Our public rehabilitation hospitals treat stroke patients with screen-based hand games.
We will tender for a sensor glove for the left hand that tracks the thumb, index and middle finger as the game's input; the patient supplies all the movement.

1. We need 200 gloves a year in one adult size. The wrist is 61 x 48 mm. From knuckle to middle joint is 44 mm on the index and 42 mm on the middle finger.
2. It must follow both joints of the index and middle finger, and the thumb's knuckle, from 0 to 90° each. One curl value per digit is enough.
3. It may resist a weak hand by no more than 1 N at a fingertip.
4. It must report, and not hinder, 180° of forearm roll, 90° of wrist bend each way, and 40° and 50° sideways.
5. Our game stations use Bluetooth, and a camera at the screen that locates 850 nm infrared points.
6. The wearer must feel a cue on touching an object in the game.
7. One charge must last 5 hours. Our chargers give 5 V through USB Micro-B plugs.
8. The glove may weigh 100 g, and nothing on it may stand more than 30 mm above the back of the hand.
9. It must bear a hand leaning on it with 100 N, a thumb on its control with 30 N and a charging plug pushed home with 35 N.
10. All that touches skin is machine-washed between patients, and ward staff have no tools.
11. Staff must be able to pull it off a stiff hand, with 10 N on any tracked digit. The ring and little finger stay bare.
12. Our workshop must be able to renew worn sensors with a screwdriver, without glue.
13. Electrical safety is judged to IEC 60601-1, on sweating hands.

# The design

**What bending does to anything laid along a finger**

A sensor on the back of a finger lies outside the joint, so its path grows as the finger closes. The index has a gloved radius of 13 mm at the knuckle and 10.5 mm at the middle joint. With a strip 1.5 mm thick on top, its middle runs at 13.75 and 11.25 mm. At 90° in both joints the path grows by (13.75 + 11.25) x π/2 = 39 mm. Polyester film cannot stretch that far, so the sensor must be fixed at one end and slide at the other. This decides the glove's layout.

**Choices**

| Question | Chosen | Alternative, and why it loses |
|---|---|---|
| Sensing | One bend strip per digit, over both finger joints | A sensor at each finger joint reads a full fist, but makes five elements instead of three, with leads crossing moving knuckles. One curl value is enough |
| Holding the strip | Root fixed, tip free in a fabric sleeve | Sewn at both ends, it would have to stretch 39 mm |
| Holding the electronics | Hook and loop | Four 10 mm snap studs would put 100 N on 314 mm², or 0.32 N/mm². A 28 x 38 mm pad gives about 0.095 N/mm² |
| Cell | Under the board | Beside it, its 25 x 35 mm adds 875/44 = 20 mm to a pod already 66 mm across |
| Shells and button | Printed nylon | Moulding needs five tools for 200 sets a year |

**The strip and its boot**

Each strip is a bought carbon-ink element, 6.4 mm wide and 0.4 mm thick, in a pocket between silicone sheets. Three 0.5 mm layers make it 10.5 x 1.5 mm. The laminate is 114 mm long for both fingers and 62 mm for the thumb. The element lies free in its pocket, so it can shift as the silicone bends.

Taking 4,000 N/mm² for polyester, the film's stiffness is 4,000 x 6.4 x 0.4³/12 = 137 N·mm². Bent round the index's middle joint it needs 137/11.25 = 12 N·mm, or 0.23 N at a fingertip 52 mm away. The silicone adds little; the knit's share must be measured.

A silicone boot is cast round the crimped terminals and the first 14 mm of laminate. It tapers from 15 x 8 mm to 12 x 2.8 mm, so the film does not kink at its terminals. Behind it, a waist and flange key into the shells, which squeeze the 3 mm waist to 2.4 mm.

The element goes from 25 to 100 kΩ over 90°. With 47 kΩ to ground on 3.3 V, the signal falls from 3.3 x 47/72 = 2.15 V to 3.3 x 47/147 = 1.06 V.

**A pod that can be leaned on**

The pod is 44 x 66 x 17.5 mm. The cell sits on foam, with its top 0.8 mm below the board. Ribs round it carry load from the lid's bosses to the hook pad, so a leaning hand does not squeeze the cell. The floor should rise about 0.35 mm at 100 N, an estimate still to be tested.

The button's sloping top follows the crown. After 0.7 mm its head lands on a ledge in the lid, 1.5 mm thick. At 30 N the shear stress in the ledge is 30/(π x 6.8 x 1.5) = 0.9 N/mm². A rubber pad passes an estimated 7 N at most to the switch.

A charging plug pushes the board sideways. The board has 0.15 mm of room round each steel screw and 0.25 mm round each nylon dowel, so the screws take the 35 N first.

**The thumb's own root**

The thumb lies too far round the hand for its boot to reach the pod. A 28 x 14 x 10 mm module holds that boot, a small board and an infrared lamp. A tongue of hook tape grips a plush patch at the thumb's root, with an estimated 7 N. A 3 mm four-core cable arches over the cuff to the pod. At each end a square-crimped ring sits in a square seat and takes pull and twist.

**Signals and supply**

The pod holds a Bluetooth module, a 10 mm coin vibrator for the touch cue and, not drawn, an inertial unit for the three hand angles and two infrared lamps. One lamp looks up through the lid. With the palm up it may be hidden, so the controller then lights the other instead, which looks forward over the fingers through a dark window in the lid's front edge. The 400 mAh cell lasts 400/70 = 5.7 hours at an average of 70 mA. A 0.5 A fuse guards it. The thumb lamp's feed is switched on its high side, so the lamp's two cores are dead while the glove is off. The vibrator has a smaller plug series than the strips, so that no strip's plug fits its socket.

**Materials and processes**

| Pieces | Material | Process, and what it asks |
|---|---|---|
| Panels, stalls, sleeves, hems | Knit fabric | Cut flat and sewn; 6 mm allowance, long hand seams flatlocked so no ridge lies on skin |
| Cuff, patches, hook pieces, pull tabs | Plush, loop, hook and plain tape | Cut flat; sewn or bonded |
| Strip layers | Silicone sheet | Cut straight, bonded at room temperature |
| Boots | Silicone | Cast cold in one mould for all three digits |
| Lid, tray, thumb shells, button | PA12 | Powder printed; 0.3 mm room beside hard parts |
| Button pad, foam strips | NBR rubber, foam | Cut from sheet and tape |
| Boards | FR4 | Etched and reflowed |
| Elements, cell, vibrator, screws, cable, plugs | Bought | Standard sizes, except the elements, which are made to length |

**Sewing, building, washing**

The glove is sewn first. Each strip is then bonded, crimped and cast into its boot. The thumb module is loaded from above and closed with epoxy against sweat; whether the boot's squeezed waist seals its own opening must be tested. The tray takes cell, vibrator, board, thumb cable and finger strips; the lid goes on and four screws enter from below. The hook pad leaves their heads free.

For washing, staff peel off the pod and module and draw the strips out of their sleeves. In the workshop, four screws release either finger strip or the cable. The thumb strip is changed together with its module and cable.

**Check against the brief**

| Need | Verdict |
|---|---|
| 1. Quantity and hand size | Met: no piece needs an injection tool; drawn on that hand, 61 x 48 mm inside the knit at the wrist, 44 and 42 mm between the joints |
| 2. Bend, 0 to 90° | To be tested on all three digits: at 90° in both joints the index strip's tip still lies 31.5 + 30 - 39 = 22.5 mm past the middle joint, so the strip bends over both. The thumb's strip still bends over the knuckle, but can draw out of its front hem, as shown below |
| 3. Resistance, 1 N | To be tested: strip 0.23 N, knit unknown |
| 4. Wrist and forearm | Missed toward the thumb, the rest to be tested: far toward the thumb, the cuff pushes the thumb module aside, so the module must sit further forward, with its boot bending over the thumb's knuckle as the fingers' boots do over theirs; how far must be worked out, and whether it then clears the cuff must be tried. Reporting is open: one inertial unit on the hand cannot tell wrist bend from forearm movement. It needs a second on the forearm, unless the buyer, still to be asked, wants hand angles only |
| 5. Bluetooth, 850 nm | Radio met. Camera to be tested: with the palm up it may see only the pod's forward lamp, and the middle finger's rear hem stands about 2 mm higher beside that |
| 6. Touch cue | Vibrator fitted; to be tested with patients who have lost feeling |
| 7. 5 hours, Micro-B | Socket met. Hours missed with an aged cell: 5.7 by calculation with a new one, still to be tested, but under 5 once it has faded below 350 mAh; to serve down to 80% it must start with 350/0.8 = 438 mAh, and how the pod makes room for it, perhaps by growing longer, must be worked out |
| 8. 100 g, 30 mm | Met: about 83 g estimated; pod 17.5 + 1.5 + 1.5 + 1 = 21.5 mm with hook, loop and knit, cable loop about 24 mm |
| 9. 100, 30 and 35 N | To be tested; load paths as above |
| 10. Washing without tools | Removal met; wash life to be tested |
| 11. Pulling off, 10 N | To be tested: each tracked digit has its own tab, since any of them may be the stiff one |
| 12. Screwdriver repair | Met, the thumb's sensor only as a complete module |
| 13. IEC 60601-1, sweat | Missed: the pod has no gasket or port cover, so sweat can reach the cell's circuit. It needs both, and a seal at every other opening, which at the vent must still let the cell's gas out. How the gasket passes the boots and the cable, and how the button moves through its seal, must be worked out. Charging on the hand is open too: the chargers' isolation must be established, or the glove kept from being worn on charge |

The main weak spot is the finger strips' travel. On the straight index an 84 mm strip would end only about 7.5 mm beyond a 6 mm front hem, and 24 + 7.5 = 31.5 mm past the middle joint. Past roughly 13.5 mm of slip, near 30° in both joints, it would draw behind the hem and have to find its way back as the hand opens; past about 60° its reading would level off. Both finger strips are therefore 30 mm longer: at 90° in both joints the tip still lies 13.5 + 30 - 39 = 4.5 mm past the hem's rear edge. The boot, thicker than the strip, takes some of that at the knuckle, so the hold must be tried on a hand. The tip's corners are cut off, to help it back should it slip out all the same. The straight index ends 29 mm beyond the hem, so the strip stands 7.5 + 30 - 29 = 8.5 mm past the fingertip. The middle finger's strip stands out too; whether either catches there must be tried as well.

The thumb's strip ends about 18 mm beyond its 6 mm front hem. At 90° the knuckle takes 14.75 x π/2 = 23 mm, which leaves 1 mm under the hem; bending the tip joint too draws it out. Its length must be worked out with the module's new place.

**Sweat in the pod, a thumb module in the cuff's way**

The pod's seals, the thumb module's place further forward, its strip's new length and the larger cell are not yet in the model that follows. All of them hold up its release.

design.py (build123d, millimetres) builds the pieces and their assembly, and ends with product, the parts list, where each made piece names the folder of its shop programs. Its other words: bodies: what moves as one, the first standing still; joins: how the copies of a body hold; joints: a tree, each at 0 in the pose drawn; after: joints that move first; holds_by: the pair that keeps a setting, or hand, or load; stops: copies that meet at the end of a range; cables: drawn only; order: each copy with the way it comes from, and how far; show: about six seconds of the product at work; stands: false if it is held, hung or bolted down; mounted: what a wall, door or bench holds; slings: cloth or cord fast to two bodies; bends: pressed aside as the other moves; yearly: how many are made in a year; spec: the ratings, loads, sizes and flows of such a product; drives: what moves each axis. Part 1 of 2:

FILE: design.py
"""Three-digit sensor glove for hand therapy, left hand: a sewn glove, a radio pod, a thumb module and three bend-sensor strips."""

import math
from bisect import bisect
from functools import cache
from itertools import accumulate

from build123d import *


# The glove's frame: x toward the fingertips, y toward the little finger, z = 0 in the joint of the pod.
LIFT = 87  # the pod's joint above the thumb's tip

# ---- The last: the gloved hand as chains of tapered rods (x, y, z, radius), blended into each other
INDEX = [(2, 21, -30, 18), (30, 12, -25, 14), (60, 9, -24, 13), (79, 8, -23.5, 12), (104, 7, -26.5, 10.5), (126, 6, -30, 10), (146, 5, -36.5, 10)]
MIDDLE = [(2, 32, -28, 18), (32, 35, -21, 14), (60, 38, -16, 11), (81, 45, -10.5, 10), (101, 48, -12, 10), (128, 48, -24, 10.5), (149, 48, -32.5, 11)]
THUMB = [(0, 10, -48, 17.5), (23, -11, -60, 14), (48, -20, -71, 12), (63, -23, -75, 10.5), (68, -27, -80, 7)]
RING = [(2, 39, -29, 18), (28, 52, -25, 14), (44, 56, -24, 11), (74, 44, -14, 5)]
LITTLE = [(2, 42, -35, 17), (24, 58, -35, 13), (38, 63, -35, 10), (56, 56, -22, 3)]
THUMB_WEB = [(62, 6, -28, 7), (39, -1, -39, 8.5), (33, -8, -50, 7.5)]
THUMB_BALL = [(6, 10, -41, 15), (24, 1, -42, 12)]
FINGER_WEB = [(35, 22, -24, 10), (62, 24, -21, 5), (75, 27, -19, 2.5)]
BLEND, WEB_BLEND = 9, 8
BACK_Z, BACK_MIDDLE, BACK_HALF = -10, 20, 18  # the flat of the back under the pod

# ---- Cloth. Cross seams stand by their x, long seams by their y or z in a frame that is rolled about x.
# Every piece is cut flat, with a seam allowance. The long seams of the hand are flatlocked: the machine trims the allowance and butts the edges, so that no ridge lies on the skin.
# A digit is a back and an underside, overlocked round the edge and turned; it is drawn as one piece, without that seam
CLOTH, SEAM_ALLOWANCE = 1, 6
STEEPEST = 1.8  # the widest that a slanted cut shows the cloth, in thicknesses
WRIST_SEAMS = (-26, -11)  # binding, panels
WEB_X = 38  # the side panel ends here, and leaves two fingers bare
PANEL_ROLL, THUMB_SEAM, SIDE_SEAM = 60, -46, -56  # seams lie in planes
KNUCKLE_ROLL, FINGER_SEAM = 15, 20
THUMB_CROTCH, FINGER_CROTCH, CROTCH_WIDE = (WEB_X, 0.45), (70, 0.9), 9  # x, slope of its flanks
FINGERS_X, THUMB_X = 61, 23  # the digits are set in here, each lapped a seam allowance under the hand's cloth
PATCH, PATCH_SPAN, PATCH_EDGE = 1.5, (-7, 39), -19  # the pod's loop patch: its thickness, its ends, and the height of its long edges
THUMB_PATCH_ROLL, THUMB_PATCH_END, THUMB_PATCH_EDGES = 105, 5, (-57, -38, 5)  # the plush at the thumb's root: y from, y to, z from
# Sleeves: the ends of the line that each lies over, its roll, its edges about that line (y from, y to, z from), how far its mouth gapes over the boot
SLEEVES = {"index": ((60, 9, -24), (128, 6, -30), 46, (-20, 20, 0), 0.9),
           "middle": ((66, 40, -15), (129, 48, -24), 28, (-12, 20, -1), 4.5),
           "thumb": ((8, -14, -53.5), (49, -20.5, -71.5), 94, (-16, 16, 0), 1.7)}
SLEEVE_R, SLEEVE_ROOM, SLEEVE_DEEP, SLEEVE_BLEND, GAPE_LONG = 3, 1.5, 6, 5, 11
REAR_HEM, FRONT_HEM, HEM_THICK, HEM_GRIP = 17, 6, 2, 0.3  # a hem is a band of rib knit, sewn on stretched so that it holds the strip down
# Pull tabs: the ends of the sewn foot by their x on the digit, its angle round the digit, and the flag that stands on it (along the foot, out from the fold)
PULL_TABS = {"index": ((130, 118), 149, [(12, 0), (12, 0.3), (9, 1), (8, 6.5), (6.5, 8), (1.5, 8), (0, 6.5), (0, 0)]),
             "middle": ((130, 118), 143, [(14, 0), (17, 0.3), (22, 1.8), (25.5, 4.8), (22.5, 9.3), (18.5, 7.3), (14, 3.2), (10, 0.6), (0, 0.3), (0, 0)]),
             "thumb": ((38, 50), -13, [(12, 0), (12, 0.3), (6.3, 0.5), (5.3, 2.5), (4.2, 3.4), (2.6, 3.4), (1.4, 1.8), (1, 0.3), (0, 0)])}
PULL_TAPE, PULL_FOOT, PULL_SINK = 1, 6, 0.4  # the tape, its foot's width, and how far the stitches draw it into the knit

# ---- Cuff
CUFF_PLACE = ((-17, 30.5, -34), -8, 4, 18)  # middle of its front edge, yaw, pitch, roll
CUFF_WIDE, CUFF_THICK, WRIST_R, WRIST_FLAT, CUFF_GAP = 33, 3, 25, 13, 1
HOOK_TAPE = 1.5
TAB_WIDE, TAB_OUT, TAB_WRAP = 18, 3, (62, 45)  # the closure: width, overhang, degrees round the thumb side and the far side

# ---- Pod
POD_LONG, POD_WIDE, LID_HIGH, TRAY_HIGH = 44, 66, 10.5, 7
POD_R = POD_LONG / 2
D_Y = POD_WIDE - POD_R  # centre of the round end
LID_CROWN, LID_EDGE, CORNER_R, TRAY_EDGE, TRAY_STEP = 2.5, 7, 3.5, 2.5, 0.3
WALL, FLOOR, LIP, LIP_HIGH = 2, 1.2, 0.8, 1.2
PLAY = 0.3  # the room that sintered nylon needs beside anything hard
FLOOR_Z = FLOOR - TRAY_HIGH
SCREWS = [(5.8, 10.5), (34, 5.6), (38, 46.5), (10.5, 54)]
SCREW, SCREW_Z = (2.2, 9.5, 4.2, 1.8), -2.5  # diameter, length, head's diameter and height
CLEAR_D, PILOT_D, PILOT_DEEP, COUNTERBORE_D, TRAY_BOSS_D, LID_BOSS_D = 2.5, 1.7, 6.7, 4.8, 6.8, 5
ROW_X, WINDOW_Y, LAMP_Y, BUTTON_Y = 8.5, 24, 31.5, 41
BUTTON_D, BUTTON_TOP, BUTTON_SLOPE = 6.2, 9.5, 8  # flush with the crown, so that nothing flat can press it
# The head lands on a ledge in the lid after the stroke. A rubber pad on the stem keeps the button in, and passes 7 N at most to the switch; it floats, so that it never holds the switch down
BUTTON_STROKE, BUTTON_FLOAT, BUTTON_PAD, LEDGE_Z, COLLAR_D, STEM_D, STEM_FLAT = 0.7, 0.3, (6, 2), 6.7, 9.4, 4, 1.2
PIPES, PIPE_D, PIPE_TOP = [(ROW_X, WINDOW_Y), (ROW_X, LAMP_Y)], 3.2, 9.5
PIPE_HOLE_D, PIPE_Z = 3.6, 2.5  # with room for the glue
FRONT_PIPE = (36, 22.5, 3.9)  # rear end of the forward lamp's window, which lies along x between the boots
DOWELS, DOWEL_D, DOWEL_HIGH, DOWEL_HOLE_D, POST_D = [(31.3, 8.7), (13.5, 58.5)], 1.5, 1.6, 2, 3.4  # they locate the board
VENT, VENT_D = (30.5, -3.5), 1
USB_X, USB_Y, USB_OPENING = 8, 4.1, (8.2, 3.2)  # the mouth lies 0.7 behind the wall, and a USB Micro-B plug allows 1.3
USB_SHELL, USB_MOUTH, USB_SPAN = (7.5, 2.5), (6.9, 1.85), (-3.4, 1.7)  # USB Micro-B receptacle
CABLE_D, CABLE_Y, CABLE_Z = 3, 17.5, -1.7
CABLE_BORE, CABLE_FLARE = 1.7, 0.6
ANCHOR_FLATS, ANCHOR_R, ANCHOR_BORE, ANCHOR_LONG, RIB = 4.4, 0.5, 2.5, 3, 1  # crimped square, 5.8 over its corners; the bore squeezes the jacket onto the cores
ANCHOR_SEAT = (ANCHOR_LONG + PLAY, ANCHOR_FLATS + PLAY, ANCHOR_FLATS + PLAY)
CABLE_HELD = ANCHOR_LONG + RIB  # the jacket runs on behind its ring
PAD, PAD_AT, PAD_R = (28, 38), (21, 32), 4  # it leaves the screws free

# ---- Electronics
BOARD, BOARD_INSET, BOARD_FRONT, ROUTER_R = 1, 2.4, 38.5, 1
TONGUE_X, TONGUE_Y = 12.8, 1.3  # the corner that carries the USB socket out over the wall
BOARD_NOTCHES = [(0, 14, 10, 21), (34, 10, 44, 41.5), (25, 0, 29, 8.5), (27.5, 49.8, 44, 53.8)]  # ways for the cable, the boots, the vibrator's and the cell's leads, all open to the edge
CELL, CELL_AT = (25, 35, 4.5), (21, 32.2)
FOAM_PAD, FOAM_R, FOAM, FOAM_APART = (4, 32), 1, 0.5, 18  # under the cell's edges only, so that the floor can give without pressing on it
WELL_ROOM, WELL_WALL, LEAD_WAY = 0.4, 1.5, (4.5, 2)  # the ribs round the cell carry the lid's load from the bosses to the hook pad, and bear the board; width and depth of a gap for leads
VIBRATOR_D, VIBRATOR_HIGH, VIBRATOR_AT, CAN, SPINDLE_D = 10, 3, (18.5, 7.6), 0.3, 0.8
SWITCH, PLUNGER_D, PLUNGER_TOP, SWITCH_TRAVEL = (4.2, 2.8, 1.4), 2, 1.9, 0.25
STEM_Z = BOARD + PLUNGER_TOP + BUTTON_PAD[1]
COLLAR_Z = STEM_Z + BUTTON_FLOAT
RADIO, RADIO_AT = (10, 16, 2.2), (21, 53)
SOCKETS = {"index": (27, 13, 0), "middle": (27, 33, 0), "vibrator": (20, 6.5, 0), "cell": (30, 42, 90), "cable": (16, CABLE_Y, 180)}  # x, y, where the mouth looks
SOCKET_SPAN, SOCKET_HIGH, PLUG_IN, PLUG_OUT, PIN_PITCH, PIN_Z = (-1.7, 2.55), 2.95, 3, 2, 1, 1.5  # JST SH, side entry
PLUG_GRIP, LEAD_D = 0.04, 0.6
# The vibrator has a smaller series than the strips, so that no strip's plug goes into its socket, which carries 3.3 V
SUR_SPAN, SUR_WIDE, SUR_HIGH, SUR_PITCH, SUR_PIN_Z = (-1.1, 1.3), 3.8, 1.75, 0.8, 0.9  # JST SUR, side entry, two poles
SUR_NOSE, SUR_KEY, SUR_BACK, SUR_LEAD_D = (1.6, 2.2, 0.9), (0.6, 0.2), (1.2, 3, 1.4), 0.4  # its plug, for leads of AWG 32

# ---- Strips, in their boots' frames. Each is straight and flat: a bend element in a border, between a backing and a cover, all three of silicone sheet.
# Silicone adhesive bonds them, and sets at room temperature. Both fingers take the same strip, on either hand.
STRIP_WIDE, LAYER, STRIP_TIP = 10.5, 0.5, 2.5
STRIP_THICK, LAYERS = 3 * LAYER, {"backing": -LAYER, "border": 0, "cover": LAYER}  # the height of each layer's middle
STRIP_FROM, FINGER_STRIP, THUMB_STRIP = 11, 114, 62  # the laminate starts 14 inside the boot; a finger's stays under its front hem in a full fist
STRIP_ENDS = {"index": STRIP_FROM + FINGER_STRIP, "middle": STRIP_FROM + FINGER_STRIP, "thumb": STRIP_FROM + THUMB_STRIP}
FILM_WIDE, FILM_THICK, FILM_FROM, FILM_END_R, FILM_SEAL, FILM_PLAY = 6.4, 0.4, 5, 4, 2, 0.1
CLINCHER, CLINCHER_X, TERMINAL_PITCH = (6, 7, 2), 2, 2.54
# How its sleeve bends each strip as it is worn here, flatwise only: x, skew of the bend's line, angle toward the digit, radius
STRIP_BENDS = {"index": [(45, 45, -5, 140), (74, -50, 16, 25)],
               "middle": [(38, 5, 5, 65), (58.5, -33, 34, 20), (77, 30, -12, 25), (95, 0, -5, 40)],
               "thumb": [(32, 0, -7, 60), (56, 0, 6, 80)]}
BOOT, BEVEL = [(-1, 9.5, 4), (1.5, 15, 8), (12, 12, 3.2), (25, 12, 2.8)], 0.6  # x, width, height
BOOT_LONG = BOOT[-1][0]
BOOT_NECK, BOOT_BACK, BOOT_WAIST, BOOT_FLANGE = -3.6, -5, (6.5, 3), (9, 5.4)  # a waist through the wall and a flange behind it
WAIST_SEAT = (6.5, 2.4)  # the shells squeeze the waist by a fifth
BOOT_PLACES = {"index": ((44.5, 12.5, -2.3), -10, 13, 2), "middle": ((44.5, 32.5, -2.3), 5, -3, -1), "thumb": ((-2.5, -23, -51), -9, 22, 102)}  # root, yaw, pitch, roll

# ---- Thumb module, in its boot's frame
MODULE_SPAN, MODULE_WIDE, MODULE_THICK, MODULE_EDGE = (-28.5, -0.5), 14, 10, 3.5
MODULE_WALL, MODULE_ROOM, MODULE_ROOM_R, MODULE_ANCHOR_X = 1.1, (-22.7, BOOT_NECK), 1.8, -26.8
MODULE_INSIDE = MODULE_WIDE - 2 * (MODULE_WALL + PLAY + LIP)  # between the base's lips
EMITTER_X, EMITTER_D, EMITTER_FLANGE_D, EMITTER_SPAN = -17.5, 3, 3.8, (1.4, 6.7)  # a 3 mm lamp, lying
THUMB_BOARD, THUMB_BOARD_AT, BOARD_LEDGE = (11, 9, 0.8), (-16.9, 0, -2.7), 0.7  # it lies on a ledge at each side, 0.7 clear of the nearest land
THUMB_BOARD_TOP = THUMB_BOARD_AT[2] + THUMB_BOARD[2]
CORE_PADS_X, LEAD_PADS_X, CORE_PITCH, EMITTER_LEG_Y, LEAD_BOW = -20.9, -13.2, 1.7, -2.4, (-10.8, 2)  # the strip's lead is soldered, and arches over x to that height
TONGUE, TONGUE_WIDE, TONGUE_BENDS = (-15, 9), 8, [(-7, 0, 30, 4), (-1.7, 0, -55, 4)]  # hook tape that holds the strip's root to the thumb patch
CABLE_LOOP = [(-22, 17, 5.5), (-36, 15.5, 10), (-49, 12.5, 11.5), (-59.5, 8.5, 8), (-67, 3, -2), (-69.5, -3, -15.5), (-65.5, -9, -27), (-56, -14, -34.5), (-44, -18, -38)]

DIGITS = {"index": INDEX, "middle": MIDDLE, "thumb": THUMB}
START = (Align.MIN, Align.CENTER, Align.CENTER)
STANDING = (Align.CENTER, Align.CENTER, Align.MIN)


def frame(origin=(0, 0, 0), yaw=0, pitch=0, roll=0):
    """A place whose x is turned by yaw toward +y and by pitch downward, and whose z is rolled toward the thumb side."""
    return Plane(Pos(origin) * Rot(0, 0, yaw) * Rot(0, pitch, 0) * Rot(roll, 0, 0))


def facing(origin, along, out):
    """A place with x along, and z as near to out as it can be."""
    along = Vector(along).normalized()
    return Plane(origin, along, out - along * out.dot(along))


def steps(start, end, step):
    count = max(round((end - start) / step), 2)
    return [start + (end - start) * k / count for k in range(count + 1)]


def between(rows, x):
    """The row at x, on the straight line between its neighbours."""
    k = min(max(bisect([row[0] for row in rows], x), 1), len(rows) - 1)
    share = min(max((x - rows[k - 1][0]) / (rows[k][0] - rows[k - 1][0]), 0), 1)
    return [a + (b - a) * share for a, b in zip(rows[k - 1], rows[k])]


PANEL_FRAME, KNUCKLE_FRAME, HEEL_FRAME, CUFF_FRAME = frame(roll=PANEL_ROLL), frame(roll=KNUCKLE_ROLL), frame(roll=THUMB_PATCH_ROLL), frame(*CUFF_PLACE)
BOOT_FRAMES = {digit: frame(*place) for digit, place in BOOT_PLACES.items()}


# ================================================================ The last
# A form is a function of a point: its distance from the form's surface, negative inside.
def rods(rows):
    """A chain of tapered rods with round ends."""
    chain = [(*a[:3], *(Vector(b[:3]) - Vector(a[:3])).normalized(), long := math.dist(a[:3], b[:3]), a[3], (b[3] - a[3]) / long) for a, b in zip(rows, rows[1:])]

    def form(x, y, z):
        nearest = math.inf
        for x0, y0, z0, i, j, k, long, radius, taper in chain:
            along = (x - x0) * i + (y - y0) * j + (z - z0) * k
            off = math.hypot(x - x0 - along * i, y - y0 - along * j, z - z0 - along * k)
            at = min(max(along + off * taper / math.sqrt(1 - taper * taper), 0), long)
            nearest = min(nearest, math.hypot(along - at, off) - radius - taper * at)
        return nearest

    return form


def joined(a, b, blend):
    """Two forms as one, with a fillet between them."""
    return min(a, b) - max(blend - abs(a - b), 0) ** 2 / (4 * blend)


def trimmed(a, b, blend=5):
    """What two forms share, with a rounded edge."""
    return -joined(-a, -b, blend)


def local(plane):
    """Gives a point's coordinates in a plane."""
    (x0, y0, z0), axes = tuple(plane.origin), [tuple(axis) for axis in (plane.x_dir, plane.y_dir, plane.z_dir)]
    return lambda x, y, z: [(x - x0) * i + (y - y0) * j + (z - z0) * k for i, j, k in axes]


index, middle, thumb, ring, little, thumb_web, thumb_ball, finger_web = map(rods, (INDEX, MIDDLE, THUMB, RING, LITTLE, THUMB_WEB, THUMB_BALL, FINGER_WEB))
in_cuff, in_panel, in_knuckle, in_heel = map(local, (CUFF_FRAME, PANEL_FRAME, KNUCKLE_FRAME, HEEL_FRAME))


def last(*point):
    """The outside of the glove."""
    u, v, w = in_cuff(*point)
    wrist = math.hypot(max(u, 0), max(abs(v) - WRIST_FLAT / 2, 0), w) - WRIST_R
    fingers = joined(joined(index(*point), middle(*point), BLEND), joined(ring(*point), little(*point), BLEND), BLEND)
    webbed_thumb = joined(thumb(*point), joined(thumb_web(*point), thumb_ball(*point), WEB_BLEND), WEB_BLEND)
    hand = trimmed(joined(joined(fingers, finger_web(*point), WEB_BLEND), webbed_thumb, BLEND), -u, BLEND)
    flat = point[2] - BACK_Z - max(abs(point[0] - BACK_MIDDLE) - BACK_HALF, 0) ** 2 / 40
    return trimmed(joined(hand, wrist, BLEND / 2), flat, BLEND / 3)


def sided(form, beyond, x, crotch, slope):
    """A form ended a seam allowance beyond a long seam; at the crotch that end draws back behind the seam and closes the digit."""
    return trimmed(form, beyond + trimmed(joined(slope * (x - crotch) + 0.3, CROTCH_WIDE / 2, 3), -SEAM_ALLOWANCE, 3))


def hand_side(*point):
    return sided(last(*point), THUMB_SEAM - in_panel(*point)[1], point[0], *THUMB_CROTCH)


def thumb_side(*point):
    return sided(last(*point), in_panel(*point)[1] - THUMB_SEAM, point[0], *THUMB_CROTCH)


def index_side(*point):
    return sided(hand_side(*point), in_knuckle(*point)[1] - FINGER_SEAM, point[0], *FINGER_CROTCH)


def middle_side(*point):
    beside = sided(last(*point), FINGER_SEAM - in_knuckle(*point)[1], point[0], *FINGER_CROTCH)
    return trimmed(beside, SIDE_SEAM - 1 - in_panel(*point)[2] - max(point[0] - FINGERS_X, 0))


def gloved_side(*point):
    return trimmed(hand_side(*point), SIDE_SEAM - SEAM_ALLOWANCE - in_panel(*point)[2])


def bare_side(*point):
    return trimmed(last(*point), in_panel(*point)[2] - SIDE_SEAM - SEAM_ALLOWANCE)


def hand_back(*point):
    return trimmed(last(*point), PATCH_EDGE - SEAM_ALLOWANCE - point[2])


def thumb_heel(*point):
    return trimmed(last(*point), THUMB_PATCH_EDGES[2] - SEAM_ALLOWANCE - in_heel(*point)[2])


def lapped(form, seam):
    """A digit's form, sunk by one thickness behind the seam, where it lies under the hand's cloth."""
    return lambda *point: form(*point) + CLOTH * (1 - math.tanh(point[0] - seam - 2)) / 2


def reach(depth):
    """How far a ray runs inside a form; depth gives the form's value along it."""
    inside, outside = 0, 0.5
    while depth(outside) < 0:
        inside, outside = outside, outside + 1
    for _ in range(14):
        half = (inside + outside) / 2
        inside, outside = (half, outside) if depth(half) < 0 else (inside, half)
    return inside


def on_digit(digit, x, angle):
    """A point on a digit's cloth, at an angle from its top toward the thumb side, and the way out there."""
    centre, ahead, behind = (Vector(between(DIGITS[digit], x + d)[:3]) for d in (0, 6, -6))
    out = facing(centre, ahead - behind, frame(roll=angle).z_dir).z_dir
    return centre + out * reach(lambda r: last(*(centre + out * r))), out


def outline(form, count, seed):
    """Even points (y + z j) round seed on the edge of a flat form."""
    slope = lambda p, depth: complex(form(p + 0.01) - depth, form(p + 0.01j) - depth) / 0.01
    radius = reach(lambda r: form(seed + r * 1j))
    step, points = min(radius / 6, 0.8), [seed + radius * 1j]
    way = slope(points[0], form(points[0]))
    while len(points) < 9 or abs(points[-1] - points[0]) > 1.2 * step:
        point = points[-1] + 1j * step * way / abs(way)
        way = slope(point, off := form(point))
        points.append(point - off / way.conjugate())
    points.append(points[0])
    rows = list(zip(accumulate((abs(b - a) for a, b in zip(points, points[1:])), initial=0), points))
    return [between(rows, rows[-1][0] * k / count)[1] for k in range(count)]


class Cloth:
    """A layer of cloth on a form, lofted through sections at the stations along its plane's x, and cut to y and z.
    spine lies inside the form; under is the layer's inner face, from the form's surface; a tip closes over the spine's end."""

    def __init__(self, form, spine, stations, y=(-200, 200), z=(-200, 200), plane=Plane.XY, thick=CLOTH, under=-CLOTH, count=32, tip=False):
        self.form, self.stations, self.y, self.z, self.plane, self.thick, self.under, self.count = form, stations, y, z, plane, thick, under, count
        self.spine, self.tip = [local(plane)(*row[:3]) for row in spine], spine[-1] if tip else None
        self.axes = list(zip(plane.origin, plane.x_dir, plane.y_dir, plane.z_dir))

    def depth(self, x, p):
        return self.form(*(origin + x * i + p.real * j + p.imag * k for origin, i, j, k in self.axes))

    @cache
    def section(self, x, level):
        return outline(lambda p: self.depth(x, p) - level, self.count, complex(*between(self.spine, x)[1:]))

    def outward(self, x, p):
        """The step within a section that thickens the cloth by 1."""
        along, *across = (self.depth(x + dx, p + dp) - self.depth(x - dx, p - dp) for dx, dp in ((0.5, 0), (0, 0.5), (0, 0.5j)))
        way = complex(*across)
        return way / abs(way) * min(math.hypot(along, *across) / abs(way), STEEPEST)

    def rings(self, level):
        """The points of the face at that level, section by section."""
        sections = [[(x, p + level * self.outward(x, p)) for p in self.section(x, 0)] for x in self.stations]
        if self.tip:
            dome = [self.tip[0] + (self.tip[3] + level) * math.sin(math.radians(angle)) for angle in range(0, 85, 12)]
            sections += [[(x, p) for p in self.section(x, level)] for x in dome]
        return [[(x, p.real, p.imag) for x, p in points] for points in sections]

    def body(self, level, ruled=False):
        """The solid inside the face at that level."""
        return Solid.make_loft([Wire([Edge.make_spline(points, periodic=True, parameters=list(range(self.count + 1)))]) for points in self.rings(level)], ruled)

    def make(self):
        outer, inner = (self.body(level).faces().sort_by(Axis.X) for level in (self.under + self.thick, self.under))
        rims = [Face(outer[end].outer_wire(), [inner[end].outer_wire()]) for end in ((0,) if self.tip else (0, -1))]
        skins = [face for faces in (outer, inner) for face in (faces[1:] if self.tip else faces[1:-1])]
        with BuildPart() as cloth:
            add(Solid(Shell(rims + skins)))
            with Locations((0, sum(self.y) / 2, sum(self.z) / 2)):
                Box(400, self.y[1] - self.y[0], self.z[1] - self.z[0], mode=Mode.INTERSECT)
        return cloth.part


# ================================================================ Strips
def bent(bends, x, y=0):
    """Where the point x, y of a flat tape lies once it is bent, and how it is turned there. Each bend rolls it round a cylinder, which stretches nothing."""
    place = Location()
    for middle, skew, angle, radius in bends:
        long, over = radius * math.radians(abs(angle)), math.copysign(radius, angle)
        start = Pos(middle, 0) * Rot(0, 0, skew) * Pos(-long / 2, 0)
        share = min(max((start.inverse() * Pos(x, y)).position.X / long, 0), 1)
        place *= start * Pos(0, 0, -over) * Rot(0, angle * share, 0) * Pos(-long * share, 0, over) * start.inverse()
    return place * Pos(x, y)


def ribbon(bends, span, wide, thick, height=0, step=2):
    """One layer of a bent tape, with its middle at that height, in the frame of its front end."""
    end, sections = bent(bends, span[1]).inverse(), []
    for x in steps(*span, step):
        across = [end * bent(bends, x, y) for y in steps(-wide / 2, wide / 2, wide / 4)]
        lower, upper = ([(place * Pos(0, 0, height + side * thick / 2)).position for place in across] for side in (-1, 1))
        faces = [Edge.make_spline(points, parameters=list(range(len(points)))) for points in (lower, upper[::-1])]
        sections.append(Wire([faces[0], Edge.make_line(lower[-1], upper[-1]), faces[1], Edge.make_line(upper[0], lower[0])]))
    return Solid.make_loft(sections)


@cache
def strip_frames(digit):
    """Places along a strip, from the root of its boot to its tip: x along it, z out of its face."""
    return [Plane(BOOT_FRAMES[digit].location * bent(STRIP_BENDS[digit], x)) for x in steps(0, STRIP_ENDS[digit], 3)]


def layer(digit, name):
    """A layer of a strip, from its tip, whose corners are cut off. The border is slotted for the bend element."""
    with BuildPart() as part:
        add(ribbon(STRIP_BENDS[digit], (STRIP_FROM, STRIP_ENDS[digit]), STRIP_WIDE, LAYER, LAYERS[name]))
        for side in (-1, 1):
            split(bisect_by=Plane((-STRIP_TIP, side * STRIP_WIDE / 2, 0), z_dir=(-1, -side, 0)))
        if name == "border":
            add(film(digit, FILM_PLAY, 2 * LAYER), mode=Mode.SUBTRACT)
    return part.part


def film(digit, play=0, thick=FILM_THICK):
    """Bend element: carbon ink on polyester, with a rounded end; its root runs back through the boot."""
    with BuildPart() as part:
        add(ribbon(STRIP_BENDS[digit], (FILM_FROM, STRIP_ENDS[digit]), FILM_WIDE + 2 * play, thick))
        with BuildSketch():
            with Locations((-FILM_SEAL - FILM_END_R, 0)):
                Rectangle(STRIP_WIDE, STRIP_WIDE, align=(Align.MIN, Align.CENTER))
                Circle(FILM_END_R + play, mode=Mode.SUBTRACT)
        extrude(amount=STRIP_THICK, both=True, mode=Mode.SUBTRACT)
    return part.part


def make_index_backing():
    return layer("index", "backing")


def make_index_border():
    return layer("index", "border")


def make_index_cover():
    return layer("index", "cover")


def make_middle_backing():
    return layer("middle", "backing")


def make_middle_border():
    return layer("middle", "border")


def make_middle_cover():
    return layer("middle", "cover")


def make_thumb_backing():
    return layer("thumb", "backing")


def make_thumb_border():
    return layer("thumb", "border")


def make_thumb_cover():
    return layer("thumb", "cover")


def make_index_sensor():
    return film("index")


def make_middle_sensor():
    return film("middle")


def make_thumb_sensor():
    return film("thumb")


def oblong(wide, high, bevel=0, x=0):
    """A section across x: a rectangle, with its corners bevelled if asked."""
    quarter = [(wide / 2, high / 2 - bevel), (wide / 2 - bevel, high / 2)] if bevel else [(wide / 2, high / 2)]
    half = quarter + [(-y, z) for y, z in quarter[::-1]]
    return Wire.make_polygon([(x, y, z) for y, z in half + [(-y, -z) for y, z in half]])


def boot_body(waist=BOOT_WAIST):
    """The boot's outside: flange, waist, faceted wedge and tongue."""
    with BuildPart() as boot:
        add(Solid.make_loft([oblong(wide, high, BEVEL, x) for x, wide, high in BOOT], ruled=True))
        extrude(Face(oblong(*waist, BEVEL, BOOT_NECK)), BOOT[0][0] - BOOT_NECK, dir=(1, 0, 0))
        extrude(Face(oblong(*BOOT_FLANGE, BEVEL, BOOT_BACK)), BOOT_NECK - BOOT_BACK, dir=(1, 0, 0))
    return boot.part


def boot_insert(beyond=0):
    """What a boot is cast round: the twin lead, the clincher, the element's root and the start of its laminate, run on beyond its ends."""
    with BuildPart() as insert:
        with BuildSketch(Plane.YZ.offset(CLINCHER_X)):
            SlotCenterToCenter(PIN_PITCH, LEAD_D)
        extrude(amount=BOOT_BACK - beyond - CLINCHER_X)
        with Locations((CLINCHER_X, 0, 0)):
            Box(*CLINCHER, align=START)
        with Locations((FILM_FROM, 0, 0)):
            Box(STRIP_FROM - FILM_FROM, FILM_WIDE, FILM_THICK, align=START)
        with Locations((STRIP_FROM, 0, 0)):
            Box(BOOT_LONG + beyond - STRIP_FROM, STRIP_WIDE, STRIP_THICK, align=START)
    return insert.part


def make_boot():
    with BuildPart() as boot:
        add(boot_body())
        add(boot_insert(), mode=Mode.SUBTRACT)
    return boot.part


def make_clincher():
    """Two terminals at 2.54 pitch in a housing, crimped through the element's root."""
    with BuildPart() as clincher:
        with Locations((CLINCHER_X, 0, 0)):
            Box(*CLINCHER, align=START)
        with Locations((FILM_FROM, 0, 0)):
            Box(CLINCHER[0], FILM_WIDE, FILM_THICK, align=START, mode=Mode.SUBTRACT)
    return clincher.part


# ================================================================ Glove
def sleeve(digit, form):
    """Cloth over a digit and the strip on it, open at both ends: its rear hem, the sleeve and its front hem."""
    start, end, roll, (y0, y1, z0), gape = SLEEVES[digit]
    plane, long = facing(start, Vector(end) - Vector(start), frame(roll=roll).z_dir), math.dist(start, end)
    in_sleeve = local(plane)

    @cache
    def strip_at(x):
        _, y, z, out = between([(*in_sleeve(*f.origin), complex(f.z_dir.dot(plane.y_dir), f.z_dir.dot(plane.z_dir))) for f in strip_frames(digit)], x)
        return complex(y, z), out / abs(out)

    def covered(*point):
        x, y, z = in_sleeve(*point)
        centre, out = strip_at(round(x, 3))
        off = (complex(y, z) - centre) / out
        above, beside = off.real - STRIP_THICK / 2 + SLEEVE_R, abs(off.imag) - STRIP_WIDE / 2 - SLEEVE_ROOM + SLEEVE_R
        channel = math.hypot(max(above - gape * (1 - math.tanh((x - GAPE_LONG) / 3)) / 2, -above - SLEEVE_DEEP, 0), max(beside, 0)) - SLEEVE_R
        return trimmed(joined(form(*point), channel, SLEEVE_BLEND), trimmed(max(y0 - y, y - y1), z0 - z) - SEAM_ALLOWANCE)

    spine = [tuple(plane.from_local_coords((x, (y0 + y1) / 2, z0 + 2))) for x in (0, long)]
    lengths = [(0, REAR_HEM, HEM_THICK, HEM_GRIP), (REAR_HEM, long - FRONT_HEM, CLOTH, 0), (long - FRONT_HEM, long, HEM_THICK, HEM_GRIP)]
    return [Cloth(covered, spine, steps(x0, x1, 1.8), (y0, y1), (z0, 200), plane, thick, -grip, count=56) for x0, x1, thick, grip in lengths]


def stall(form, rods, seam, crotch, y, plane):
    """A digit in one length, from its lap under the hand's cloth to its tip."""
    free = crotch + 10
    stations = steps(seam - SEAM_ALLOWANCE, free, 1.2)[:-1] + steps(free, rods[-1][0], 2.1)[:-1]
    return Cloth(lapped(form, seam), rods, stations, y, plane=plane, count=48, tip=True)


PALM_SPINE = [(WRIST_SEAMS[0], *CUFF_PLACE[0][1:]), (WEB_X, 24, -25), (FINGERS_X, 24, -21)]
SIDE_SPINE = [(WRIST_SEAMS[1], 50, -38), (WEB_X, 60, -30)]
THUMB_SPINE = [(WRIST_SEAMS[1], 4, -55), *THUMB[1:]]
WRIST_BINDING = Cloth(last, PALM_SPINE, steps(*WRIST_SEAMS, 2), count=40)
HAND_PANEL = Cloth(gloved_side, PALM_SPINE, steps(WRIST_SEAMS[1], FINGERS_X, 1.5), (THUMB_SEAM, 200), (SIDE_SEAM, 200), PANEL_FRAME, count=72)
SIDE_PANEL = Cloth(bare_side, SIDE_SPINE, steps(WRIST_SEAMS[1], WEB_X, 2), z=(-200, SIDE_SEAM), plane=PANEL_FRAME, count=48)
THUMB_ROOT = Cloth(thumb_side, THUMB_SPINE, steps(WRIST_SEAMS[1], THUMB_X, 1.5), (-200, THUMB_SEAM), plane=PANEL_FRAME, count=48)
THUMB_STALL = stall(thumb_side, THUMB, THUMB_X, THUMB_CROTCH[0], (-200, THUMB_SEAM), PANEL_FRAME)
INDEX_STALL = stall(index_side, INDEX, FINGERS_X, FINGER_CROTCH[0], (-200, FINGER_SEAM), KNUCKLE_FRAME)
MIDDLE_STALL = stall(middle_side, MIDDLE, FINGERS_X, FINGER_CROTCH[0], (FINGER_SEAM, 200), KNUCKLE_FRAME)
LANDING_PATCH = Cloth(hand_back, [(x, 30, PATCH_EDGE) for x in PATCH_SPAN], steps(*PATCH_SPAN, 1.5), z=(PATCH_EDGE, 200), thick=PATCH, under=0, count=56)
THUMB_PATCH = Cloth(thumb_heel, THUMB_SPINE, steps(WRIST_SEAMS[1], THUMB_PATCH_END, 2), THUMB_PATCH_EDGES[:2], (THUMB_PATCH_EDGES[2], 200), HEEL_FRAME, CUFF_THICK, under=0, count=48)
INDEX_REAR_HEM, INDEX_SLEEVE, INDEX_FRONT_HEM = sleeve("index", index_side)
MIDDLE_REAR_HEM, MIDDLE_SLEEVE, MIDDLE_FRONT_HEM = sleeve("middle", middle_side)
THUMB_REAR_HEM, THUMB_SLEEVE, THUMB_FRONT_HEM = sleeve("thumb", thumb_side)


def make_wrist_binding():
    return WRIST_BINDING.make()


def make_hand_panel():
    return HAND_PANEL.make()


def make_side_panel():
    return SIDE_PANEL.make()


def make_thumb_root():
    return THUMB_ROOT.make()


def make_thumb_stall():
    return THUMB_STALL.make()


def make_index_stall():
    return INDEX_STALL.make()


def make_middle_stall():
    return MIDDLE_STALL.make()


def make_landing_patch():
    return LANDING_PATCH.make()


def make_thumb_patch():
    return THUMB_PATCH.make()


def make_index_rear_hem():
    return INDEX_REAR_HEM.make()


def make_index_sleeve():
    return INDEX_SLEEVE.make()


def make_index_front_hem():
    return INDEX_FRONT_HEM.make()


def make_middle_rear_hem():
    return MIDDLE_REAR_HEM.make()


def make_middle_sleeve():
    return MIDDLE_SLEEVE.make()


def make_middle_front_hem():
    return MIDDLE_FRONT_HEM.make()


def make_thumb_rear_hem():
    return THUMB_REAR_HEM.make()


def make_thumb_sleeve():
    return THUMB_SLEEVE.make()


def make_thumb_front_hem():
    return THUMB_FRONT_HEM.make()


def make_cuff():
    """Plush loop fabric round the wrist; its ends meet underneath."""
    with BuildPart() as cuff:
        with BuildSketch(Plane.YZ):
            SlotCenterToCenter(WRIST_FLAT, 2 * (WRIST_R + CUFF_THICK))
            SlotCenterToCenter(WRIST_FLAT, 2 * WRIST_R, mode=Mode.SUBTRACT)
            with Locations((0, -WRIST_R)):
                Rectangle(CUFF_GAP, 4 * CUFF_THICK, mode=Mode.SUBTRACT)
        extrude(amount=-CUFF_WIDE)
    return cuff.part


def make_hook_tab():
    """Hook tape that is sewn to the far end of the cuff and closes on the near one."""
    radius = WRIST_R + CUFF_THICK
    with BuildPart() as tab:
        with BuildSketch(Plane.YZ.offset(-CUFF_WIDE - TAB_OUT)):
            SlotCenterToCenter(WRIST_FLAT, 2 * (radius + HOOK_TAPE))
            SlotCenterToCenter(WRIST_FLAT, 2 * radius, mode=Mode.SUBTRACT)
            near, far = (2 * radius * math.tan(math.radians(angle)) for angle in TAB_WRAP)
            Polygon((WRIST_FLAT / 2, 0), (-WRIST_FLAT / 2, 0), (-WRIST_FLAT / 2 - near, -2 * radius), (WRIST_FLAT / 2 + far, -2 * radius), align=None, mode=Mode.INTERSECT)
        extrude(amount=TAB_WIDE)
    return tab.part


def pull_tab(digit):
    """A flag of tape, folded square to a foot that is sewn flat on the digit."""
    flag = PULL_TABS[digit][2]
    with BuildPart() as tab:
        with BuildSketch():
            Polygon(*flag, align=None)
        extrude(amount=PULL_TAPE)
        with BuildSketch(Plane.YZ):
            with Locations((0, 2 * PULL_TAPE)):
                Circle(2 * PULL_TAPE)
                Circle(PULL_TAPE, mode=Mode.SUBTRACT)
                Rectangle(2 * PULL_TAPE, 2 * PULL_TAPE, align=Align.MAX, mode=Mode.INTERSECT)
            with Locations((-2 * PULL_TAPE, 2 * PULL_TAPE)):
                Rectangle(PULL_TAPE, PULL_FOOT, align=Align.MIN)
        extrude(amount=flag[0][0])
    return tab.part


def pull_tab_place(digit):
    ends, angle, _ = PULL_TABS[digit]
    (front, out), (back, _) = (on_digit(digit, x, angle) for x in ends)
    return facing(front, back - front, (back - front).cross(out)).location * Pos(0, 2 * PULL_TAPE - PULL_SINK, -2 * PULL_TAPE - PULL_FOOT / 2)


def make_index_tab():
    return pull_tab("index")


def make_finger_tab():
    return pull_tab("middle")


def make_thumb_tab():
    return pull_tab("thumb")


def pad(size, radius, thick):
    with BuildPart() as part:
        with BuildSketch():
            RectangleRounded(*size, radius)
        extrude(amount=thick)
    return part.part


def make_hook_pad():
    return pad(PAD, PAD_R, HOOK_TAPE)


def make_hook_tongue():
    """Hook tape that is bonded under the thumb module and lies on the thumb patch, under the boot."""
    with BuildPart() as tongue:
        add(ribbon(TONGUE_BENDS, TONGUE, TONGUE_WIDE, HOOK_TAPE, step=0.7))
    return tongue.part


# ================================================================ Pod
def pod_outline(inset):
    """The pod's D in plan."""
    with BuildSketch() as plan:
        with BuildLine():
            Polyline((inset, D_Y), (inset, inset), (POD_LONG - inset, inset), (POD_LONG - inset, D_Y))
            ThreePointArc((POD_LONG - inset, D_Y), (POD_R, POD_WIDE - inset), (inset, D_Y))
        make_face()
        fillet(plan.vertices().group_by(Axis.Y)[0], CORNER_R - inset)
    return plan.sketch


def dome(inset):
    """The lid as a solid: a crowned profile, turned round the far end and drawn along to the flat side."""
    top, side = LID_HIGH - inset, POD_R - inset
    with BuildPart() as body:
        with BuildSketch(Plane((POD_R, D_Y, 0), (1, 0, 0), (0, -1, 0))) as profile:
            with BuildLine():
                Polyline((0, top), (0, 0), (side, 0), (side, top - LID_CROWN))
                TangentArc((0, top), (side, top - LID_CROWN), tangent=(1, 0))
            make_face()
            fillet(profile.vertices().group_by(Axis.X)[-1].sort_by(Axis.Y)[-1], LID_EDGE - inset)
        revolve(axis=Axis((POD_R, D_Y, 0), (0, 0, 1)), revolution_arc=180)
        extrude(body.faces().filter_by(Plane.XZ), D_Y - inset, dir=(0, -1, 0))
        fillet([edge for edge in body.faces().sort_by(Axis.Y)[0].edges() if edge.center().Z > 0.01], CORNER_R - inset)
    return body.part


def dish(inset, depth, edge):
    """The tray as a solid."""
    with BuildPart() as body:
        extrude(pod_outline(inset), depth, dir=(0, 0, -1))
        fillet(body.edges().group_by(Axis.Z)[0], edge)
    return body.part


def boot_seat():
    """The room for a boot's root, open upward so that it drops in."""
    (step_x, step, _), (root_x, root, _), flange = *BOOT[:2], BOOT_FLANGE[0] + 2 * PLAY
    half = [(BOOT_BACK - PLAY, flange), (BOOT_NECK, flange), (BOOT_NECK, WAIST_SEAT[0]), (step_x, WAIST_SEAT[0]), (step_x, step), (root_x, root), (root_x + 2, root)]
    with BuildPart() as seat:
        with BuildSketch(Plane.XY.offset(BEVEL - WAIST_SEAT[1] / 2)):
            Polygon(*[(x, -wide / 2) for x, wide in half], *[(x, wide / 2) for x, wide in half[::-1]], align=None)
        extrude(amount=TRAY_HIGH)
        add(boot_body(WAIST_SEAT))
    return seat.part


def usb_opening():
    """For the shell of a USB Micro-B plug."""
    with BuildPart() as opening:
        with Locations((USB_X, 0, PLAY)):
            Box(USB_OPENING[0], 2 * WALL + 1, USB_OPENING[1], align=(Align.CENTER, Align.CENTER, Align.MAX))
    return opening.part


def cable_mouth(x, y, z):
    """A flare where the cable leaves a wall, so that it bends over no sharp edge."""
    with BuildPart() as mouth:
        with Locations(Plane((x, y, z), z_dir=(1, 0, 0))):
            Cone((CABLE_D + PLAY) / 2 + CABLE_FLARE, (CABLE_D + PLAY) / 2, CABLE_FLARE, align=STANDING)
    return mouth.part


def make_tray():
    outside, boots = dish(TRAY_STEP, TRAY_HIGH, TRAY_EDGE), [BOOT_FRAMES[digit].location for digit in ("index", "middle")]
    well = [size + 2 * WELL_ROOM for size in CELL[:2]]
    with BuildPart() as fittings:
        with Locations(*[(x, y, -TRAY_HIGH) for x, y in SCREWS]):
            Cylinder(TRAY_BOSS_D / 2, TRAY_HIGH, align=STANDING)
        with Locations(*[(x, y, -TRAY_HIGH) for x, y in DOWELS]):
            Cylinder(POST_D / 2, TRAY_HIGH, align=STANDING)
        with BuildSketch():  # the cell's well, tied to the wrist wall and to the bosses
            with Locations(CELL_AT):
                Rectangle(well[0] + 2 * WELL_WALL, well[1] + 2 * WELL_WALL)
                Rectangle(*well, mode=Mode.SUBTRACT)
            with Locations((CELL_AT[0] + well[0] / 2, SCREWS[1][1])):
                Rectangle(WELL_WALL, CELL_AT[1] - SCREWS[1][1], align=Align.MIN)
            with Locations((0, BUTTON_Y)):
                Rectangle(CELL_AT[0] - well[0] / 2, WELL_WALL, align=(Align.MIN, Align.CENTER))
            with Locations((0, CABLE_Y)):  # cradle of the cable's anchor
                Rectangle(CELL_AT[0] - well[0] / 2, ANCHOR_SEAT[1] + 2 * WELL_WALL, align=(Align.MIN, Align.CENTER))
        extrude(amount=-TRAY_HIGH)
        with Locations(*[boot * Pos(BOOT_NECK, 0, 0) for boot in boots]):  # walls square to the boots' flanges
            Box(-BOOT_NECK, BOOT_FLANGE[0] + 2 * PLAY + 2 * RIB, 2 * TRAY_HIGH, align=START)
        add(outside, mode=Mode.INTERSECT)
    with BuildPart() as tray:
        add(outside)
        add(dish(WALL, -FLOOR_Z, TRAY_EDGE - FLOOR), mode=Mode.SUBTRACT)
        add(fittings.part)
        with BuildSketch():  # the rim stops short of the lid, so that the screws clamp the board between the bosses
            add(pod_outline(0))
            add(pod_outline(WALL - LIP), mode=Mode.SUBTRACT)
        extrude(amount=-PLAY, mode=Mode.SUBTRACT)
        with BuildSketch():  # the lip, broken at the board's tongue and at the boots
            add(pod_outline(WALL - LIP))
            add(pod_outline(WALL), mode=Mode.SUBTRACT)
            Rectangle(TONGUE_X + ROUTER_R, CORNER_R, align=Align.MIN, mode=Mode.SUBTRACT)
            with Locations(*[(POD_LONG, boot.position.Y) for boot in boots]):
                Rectangle(4 * WALL, BOOT[1][1], mode=Mode.SUBTRACT)
        extrude(amount=LIP_HIGH)
        with Locations(*SCREWS):
            Cylinder(SCREW[0] / 2 + PLAY, 2 * TRAY_HIGH, mode=Mode.SUBTRACT)
        with Locations(*[(x, y, -TRAY_HIGH) for x, y in SCREWS]):
            Cylinder(COUNTERBORE_D / 2, TRAY_HIGH + SCREW_Z, align=STANDING, mode=Mode.SUBTRACT)
        with Locations(Plane.XZ * Pos(VENT)):
            Cylinder(VENT_D / 2, 2 * WALL + 0.4, mode=Mode.SUBTRACT)
        with BuildSketch(Plane.YZ):  # the cable's notch, open upward
            with Locations((CABLE_Y, CABLE_Z + CABLE_D)):
                SlotCenterToCenter(2 * CABLE_D, CABLE_D + PLAY, rotation=90)
        extrude(amount=CELL_AT[0], mode=Mode.SUBTRACT)
        with Locations((WALL, CABLE_Y, CABLE_Z)):
            Box(*ANCHOR_SEAT, align=START, mode=Mode.SUBTRACT)
        with Locations(*[(CELL_AT[0] + well[0] / 2 + WELL_WALL / 2, SOCKETS[digit][1], 0) for digit in ("index", "middle")]):  # gaps for the strips' leads
            Box(LEAD_WAY[0], LEAD_WAY[0], 2 * LEAD_WAY[1], mode=Mode.SUBTRACT)
        with Locations((SOCKETS["cell"][0], CELL_AT[1] + well[1] / 2 + WELL_WALL / 2, 0)):  # and for the cell's
            Box(LEAD_WAY[0], 2 * WELL_WALL, 2 * LEAD_WAY[1] + 1, mode=Mode.SUBTRACT)
        with Locations(*DOWELS):
            Cylinder(DOWEL_D / 2, DOWEL_HIGH, align=STANDING)
        chamfer(tray.edges().group_by(Axis.Z)[-1], 0.4)
        add([usb_opening(), cable_mouth(TRAY_STEP, CABLE_Y, CABLE_Z), *[boot * boot_seat() for boot in boots]], mode=Mode.SUBTRACT)
    return tray.part


def stem_section(play=0):
    """The button's stem, whose flat keeps the sloping top the right way round."""
    with BuildSketch() as section:
        Circle(STEM_D / 2 + play)
        with Locations((STEM_FLAT + play, 0)):
            Rectangle(STEM_D, 2 * STEM_D, align=(Align.MIN, Align.CENTER), mode=Mode.SUBTRACT)
    return section.sketch


def make_lid():
    boots = [BOOT_FRAMES[digit].location for digit in ("index", "middle")]
    with BuildPart() as fittings:
        with Locations(*[(x, y, BOARD) for x, y in SCREWS]):
            Cylinder(LID_BOSS_D / 2, LID_HIGH, align=STANDING)
        with Locations((ROW_X, BUTTON_Y, COLLAR_Z)):
            Cylinder(COLLAR_D / 2, LID_HIGH, align=STANDING)
        with Locations(*[(x, y, COLLAR_Z) for x, y in PIPES]):
            Cylinder(PIPE_D / 2 + PLAY + RIB, LID_HIGH, align=STANDING)
        with Locations((WALL + PLAY, CABLE_Y, CABLE_Z + ANCHOR_SEAT[2] / 2)):  # holds the cable's anchor down
            Box(ANCHOR_LONG, 2 * RIB, LID_HIGH, align=(Align.MIN, Align.CENTER, Align.MIN))
        add(dome(WALL / 2), mode=Mode.INTERSECT)
    with BuildPart() as keepers:  # they close the boots' seats from above
        with Locations(*[boot * Pos(BOOT_NECK + PLAY, 0, WAIST_SEAT[1] / 2) for boot in boots]):
            Box(BOOT[0][0] - BOOT_NECK - 2 * PLAY, WAIST_SEAT[0] - 2 * PLAY, BOOT_FLANGE[1], align=(Align.MIN, Align.CENTER, Align.MIN))
        extrude(pod_outline(LIP), LID_HIGH, both=True, mode=Mode.INTERSECT)
    with BuildPart() as lid:
        add(dome(0))
        add(dome(WALL), mode=Mode.SUBTRACT)
        extrude(pod_outline(WALL - LIP - PLAY), LIP_HIGH + PLAY, dir=(0, 0, 1), mode=Mode.SUBTRACT)
        add([fittings.part, keepers.part])
        with Locations(*[(x, y, BOARD) for x, y in SCREWS]):
            Cylinder(PILOT_D / 2, PILOT_DEEP, align=STANDING, mode=Mode.SUBTRACT)
            Cone(CLEAR_D / 2, PILOT_D / 2, (CLEAR_D - PILOT_D) / 2, align=STANDING, mode=Mode.SUBTRACT)
        with Locations((ROW_X, BUTTON_Y, LEDGE_Z)):
            Cylinder(BUTTON_D / 2 + PLAY, LID_HIGH, align=STANDING, mode=Mode.SUBTRACT)
        extrude(Pos(ROW_X, BUTTON_Y) * stem_section(PLAY), LID_HIGH, dir=(0, 0, 1), mode=Mode.SUBTRACT)
        with Locations(*PIPES):
            Cylinder(PIPE_HOLE_D / 2, LID_HIGH, align=STANDING, mode=Mode.SUBTRACT)
        with Locations(Plane(FRONT_PIPE, z_dir=(1, 0, 0))):
            Cylinder(PIPE_HOLE_D / 2, LID_HIGH, align=STANDING, mode=Mode.SUBTRACT)
        add([usb_opening(), *[boot * boot_body(WAIST_SEAT) for boot in boots]], mode=Mode.SUBTRACT)
    return lid.part


def make_button():
    shoulder = LEDGE_Z + BUTTON_STROKE
    with BuildPart() as button:
        extrude(Pos(0, 0, STEM_Z) * stem_section(), shoulder - STEM_Z, dir=(0, 0, 1))
        chamfer(button.edges().group_by(Axis.Z)[0], 0.3)
        with Locations((0, 0, shoulder)):
            Cylinder(BUTTON_D / 2, LID_HIGH, align=STANDING)
        split(bisect_by=frame((0, 0, BUTTON_TOP), pitch=-BUTTON_SLOPE), keep=Keep.BOTTOM)
        fillet(button.faces().sort_by(Axis.Z)[-1].edges(), 0.5)
    return button.part


def make_button_pad():
    with BuildPart() as disc:
        Cylinder(BUTTON_PAD[0] / 2, BUTTON_PAD[1], align=STANDING)
    return disc.part


def make_light_pipe():
    with BuildPart() as pipe:
        Cylinder(PIPE_D / 2, PIPE_TOP - PIPE_Z, align=STANDING)
        chamfer(pipe.edges().filter_by(GeomType.CIRCLE), 0.3)
    return pipe.part


def tapping_screw(d, long, head_d, head_high):
    """Pan-head screw for plastics."""
    with BuildPart() as screw:
        with BuildSketch(Plane.XZ):
            Polygon((0, -long), (0.1 * d, -long), (d / 2, 0.8 * d - long), (d / 2, 0), (head_d / 2, 0), (head_d / 2, 0.55 * head_high), (head_d / 3, head_high), (0, head_high), align=None)
        revolve(axis=Axis.Z)
    return screw.part


def make_screw():
    return tapping_screw(*SCREW)


def make_anchor():
    """A ring on the cable's jacket, crimped square."""
    with BuildPart() as ring:
        with BuildSketch(Plane.YZ):
            RectangleRounded(ANCHOR_FLATS, ANCHOR_FLATS, ANCHOR_R)
            Circle(ANCHOR_BORE / 2, mode=Mode.SUBTRACT)
        extrude(amount=ANCHOR_LONG)
    return ring.part

def cable_places(step):
    """Places along the cable, from the pod's anchor over the cuff to the thumb module's: z along it."""
    module = BOOT_FRAMES["thumb"]
    start, leaves = Vector(WALL + CABLE_HELD, CABLE_Y, CABLE_Z), Vector(-2, CABLE_Y, CABLE_Z)
    enters, end = (module.from_local_coords((x, 0, 0)) for x in (MODULE_SPAN[0] - 1, MODULE_ANCHOR_X + CABLE_HELD))
    loop = Edge.make_spline([leaves, *map(Vector, CABLE_LOOP), enters], [Vector(-1, 0, 0), module.x_dir])
    way = Wire([Edge.make_line(start, leaves), loop, Edge.make_line(enters, end)])
    return [Plane(way @ share, (way % share).cross(Vector(0, 1, 0)), way % share) for share in steps(0, 1, step)]


def make_cable():
    """The jacket round the four cores."""
    outer, inner = (Solid.make_loft([Wire.make_circle(d / 2, place) for place in cable_places(0.02)]).faces().sort_by(SortBy.AREA) for d in (CABLE_D, CABLE_BORE))
    ends = [Face(end.outer_wire(), [min(inner[:2], key=lambda face: (face.center() - end.center()).length).outer_wire()]) for end in outer[:2]]
    with BuildPart() as cable:
        add(Solid(Shell([*ends, outer[-1], inner[-1]])))
    return cable.part


# ================================================================ Electronics
def make_main_board():
    with BuildPart() as board:
        with BuildSketch() as plan:
            add(pod_outline(BOARD_INSET))
            with Locations((BOARD_INSET, TONGUE_Y)):
                RectangleRounded(TONGUE_X - BOARD_INSET, CORNER_R + ROUTER_R, ROUTER_R / 2, align=Align.MIN)
            fillet(plan.vertices().sort_by_distance((TONGUE_X, BOARD_INSET))[0], ROUTER_R / 2)
            with Locations((BOARD_INSET, TONGUE_Y)):  # clears the lid's corner
                RegularPolygon(ROUTER_R, 4, mode=Mode.SUBTRACT)
            for x0, y0, x1, y1 in [*BOARD_NOTCHES, (BOARD_FRONT, -ROUTER_R, POD_LONG, 2 * BOARD_NOTCHES[1][1])]:
                with Locations(((x0 + x1) / 2, (y0 + y1) / 2)):
                    RectangleRounded(x1 - x0, y1 - y0, ROUTER_R, mode=Mode.SUBTRACT)
            with Locations(*SCREWS):
                Circle(CLEAR_D / 2, mode=Mode.SUBTRACT)
            with Locations(*DOWELS):
                Circle(DOWEL_HOLE_D / 2, mode=Mode.SUBTRACT)
        extrude(amount=BOARD)
    return board.part


def make_thumb_board():
    with BuildPart() as board:
        with BuildSketch():
            RectangleRounded(*THUMB_BOARD[:2], ROUTER_R)
        extrude(amount=THUMB_BOARD[2])
    return board.part


def make_radio():
    """Bluetooth module with its controller: carrier, shield can and chip antenna."""
    wide, long, high = RADIO
    with BuildPart() as radio:
        Box(wide, long, 0.8, align=STANDING)
        with Locations((0, -2, 0)):
            Box(wide - 1.4, long - 5.4, high, align=STANDING)
        with Locations((0, long / 2 - 1.5, 0)):
            Box(5, 2, high - 0.3, align=STANDING)
    return radio.part


def make_usb_socket():
    """USB Micro-B receptacle; it hangs under the board, its mouth toward -y."""
    (wide, high), (mouth, back) = USB_SHELL, USB_SPAN
    with BuildPart() as socket:
        with BuildSketch(Plane.XZ.offset(-back)) as shell:
            Rectangle(wide, high, align=(Align.CENTER, Align.MAX))
            chamfer(shell.vertices().group_by(Axis.Y)[-1], 0.9)
        extrude(amount=back - mouth)
        with BuildSketch(Plane.XZ.offset(-mouth)) as room:
            with Locations((0, -high / 2)):
                Rectangle(*USB_MOUTH)
                chamfer(room.vertices().group_by(Axis.Y)[-1], 0.75)
            with Locations((0, -high / 2 - 0.35)):
                Rectangle(5, 0.6, mode=Mode.SUBTRACT)
        extrude(amount=-3.5, mode=Mode.SUBTRACT)
    return socket.part


def plug_nose(poles, grip=0):
    with BuildPart() as nose:
        with Locations((SOCKET_SPAN[1] - PLUG_IN, 0, PIN_Z)):
            Box(PLUG_IN, (poles + 1) * PIN_PITCH + grip, 1.8 + grip, align=START)
        with Locations((SOCKET_SPAN[1] - PLUG_IN, 0, PIN_Z + 0.9)):  # key
            Box(PLUG_IN, PIN_PITCH, 0.4, align=START)
    return nose.part


def make_socket(poles):
    with BuildPart() as socket:
        with Locations((SOCKET_SPAN[0], 0, SOCKET_HIGH / 2)):
            Box(SOCKET_SPAN[1] - SOCKET_SPAN[0], (poles + 2) * PIN_PITCH, SOCKET_HIGH, align=START)
        add(plug_nose(poles), mode=Mode.SUBTRACT)
    return socket.part


def make_plug(poles):
    with BuildPart() as plug:
        add(plug_nose(poles, PLUG_GRIP))
        with Locations((SOCKET_SPAN[1], 0, PIN_Z)):
            Box(PLUG_OUT, (poles + 2) * PIN_PITCH, 2.6, align=START)
    return plug.part


def vibrator_plug_nose(grip=0):
    (long, wide, high), start = SUR_NOSE, SUR_SPAN[1] - SUR_NOSE[0]
    with BuildPart() as nose:
        with Locations((start, 0, SUR_PIN_Z)):
            Box(long, wide + grip, high + grip, align=START)
        with Locations((start, 0, SUR_PIN_Z + high / 2)):  # key
            Box(long, *SUR_KEY, align=(Align.MIN, Align.CENTER, Align.MIN))
    return nose.part


def make_vibrator_socket():
    with BuildPart() as socket:
        with Locations((SUR_SPAN[0], 0, SUR_HIGH / 2)):
            Box(SUR_SPAN[1] - SUR_SPAN[0], SUR_WIDE, SUR_HIGH, align=START)
        add(vibrator_plug_nose(), mode=Mode.SUBTRACT)
    return socket.part


def make_vibrator_plug():
    with BuildPart() as plug:
        add(vibrator_plug_nose(PLUG_GRIP))
        with Locations((SUR_SPAN[1], 0, SUR_PIN_Z)):
            Box(*SUR_BACK, align=START)
    return plug.part


def make_switch():
    with BuildPart() as switch:
        Box(*SWITCH, align=STANDING)
        with Locations((0, 0, SWITCH[2] / 2)):
            Cylinder(PLUNGER_D / 2 + 0.05, SWITCH[2], align=STANDING, mode=Mode.SUBTRACT)
    return switch.part


def make_plunger():
    with BuildPart() as plunger:
        with Locations((0, 0, SWITCH[2] / 2 + SWITCH_TRAVEL)):
            Cylinder(PLUNGER_D / 2, PLUNGER_TOP - SWITCH[2] / 2 - SWITCH_TRAVEL, align=STANDING)
    return plunger.part


def make_cell():
    with BuildPart() as cell:
        Box(*CELL, align=STANDING)
        fillet(cell.edges().filter_by(Axis.Y), 1.5)
    return cell.part


def make_foam_pad():
    return pad(FOAM_PAD, FOAM_R, FOAM)


def make_vibrator():
    """Coin motor: its can, with the spindle."""
    with BuildPart() as can:
        Cylinder(VIBRATOR_D / 2, VIBRATOR_HIGH, align=STANDING)
        with Locations((0, 0, CAN)):
            Cylinder(VIBRATOR_D / 2 - CAN, VIBRATOR_HIGH - 2 * CAN, align=STANDING, mode=Mode.SUBTRACT)
            Cylinder(SPINDLE_D / 2, VIBRATOR_HIGH - 2 * CAN, align=STANDING)
    return can.part
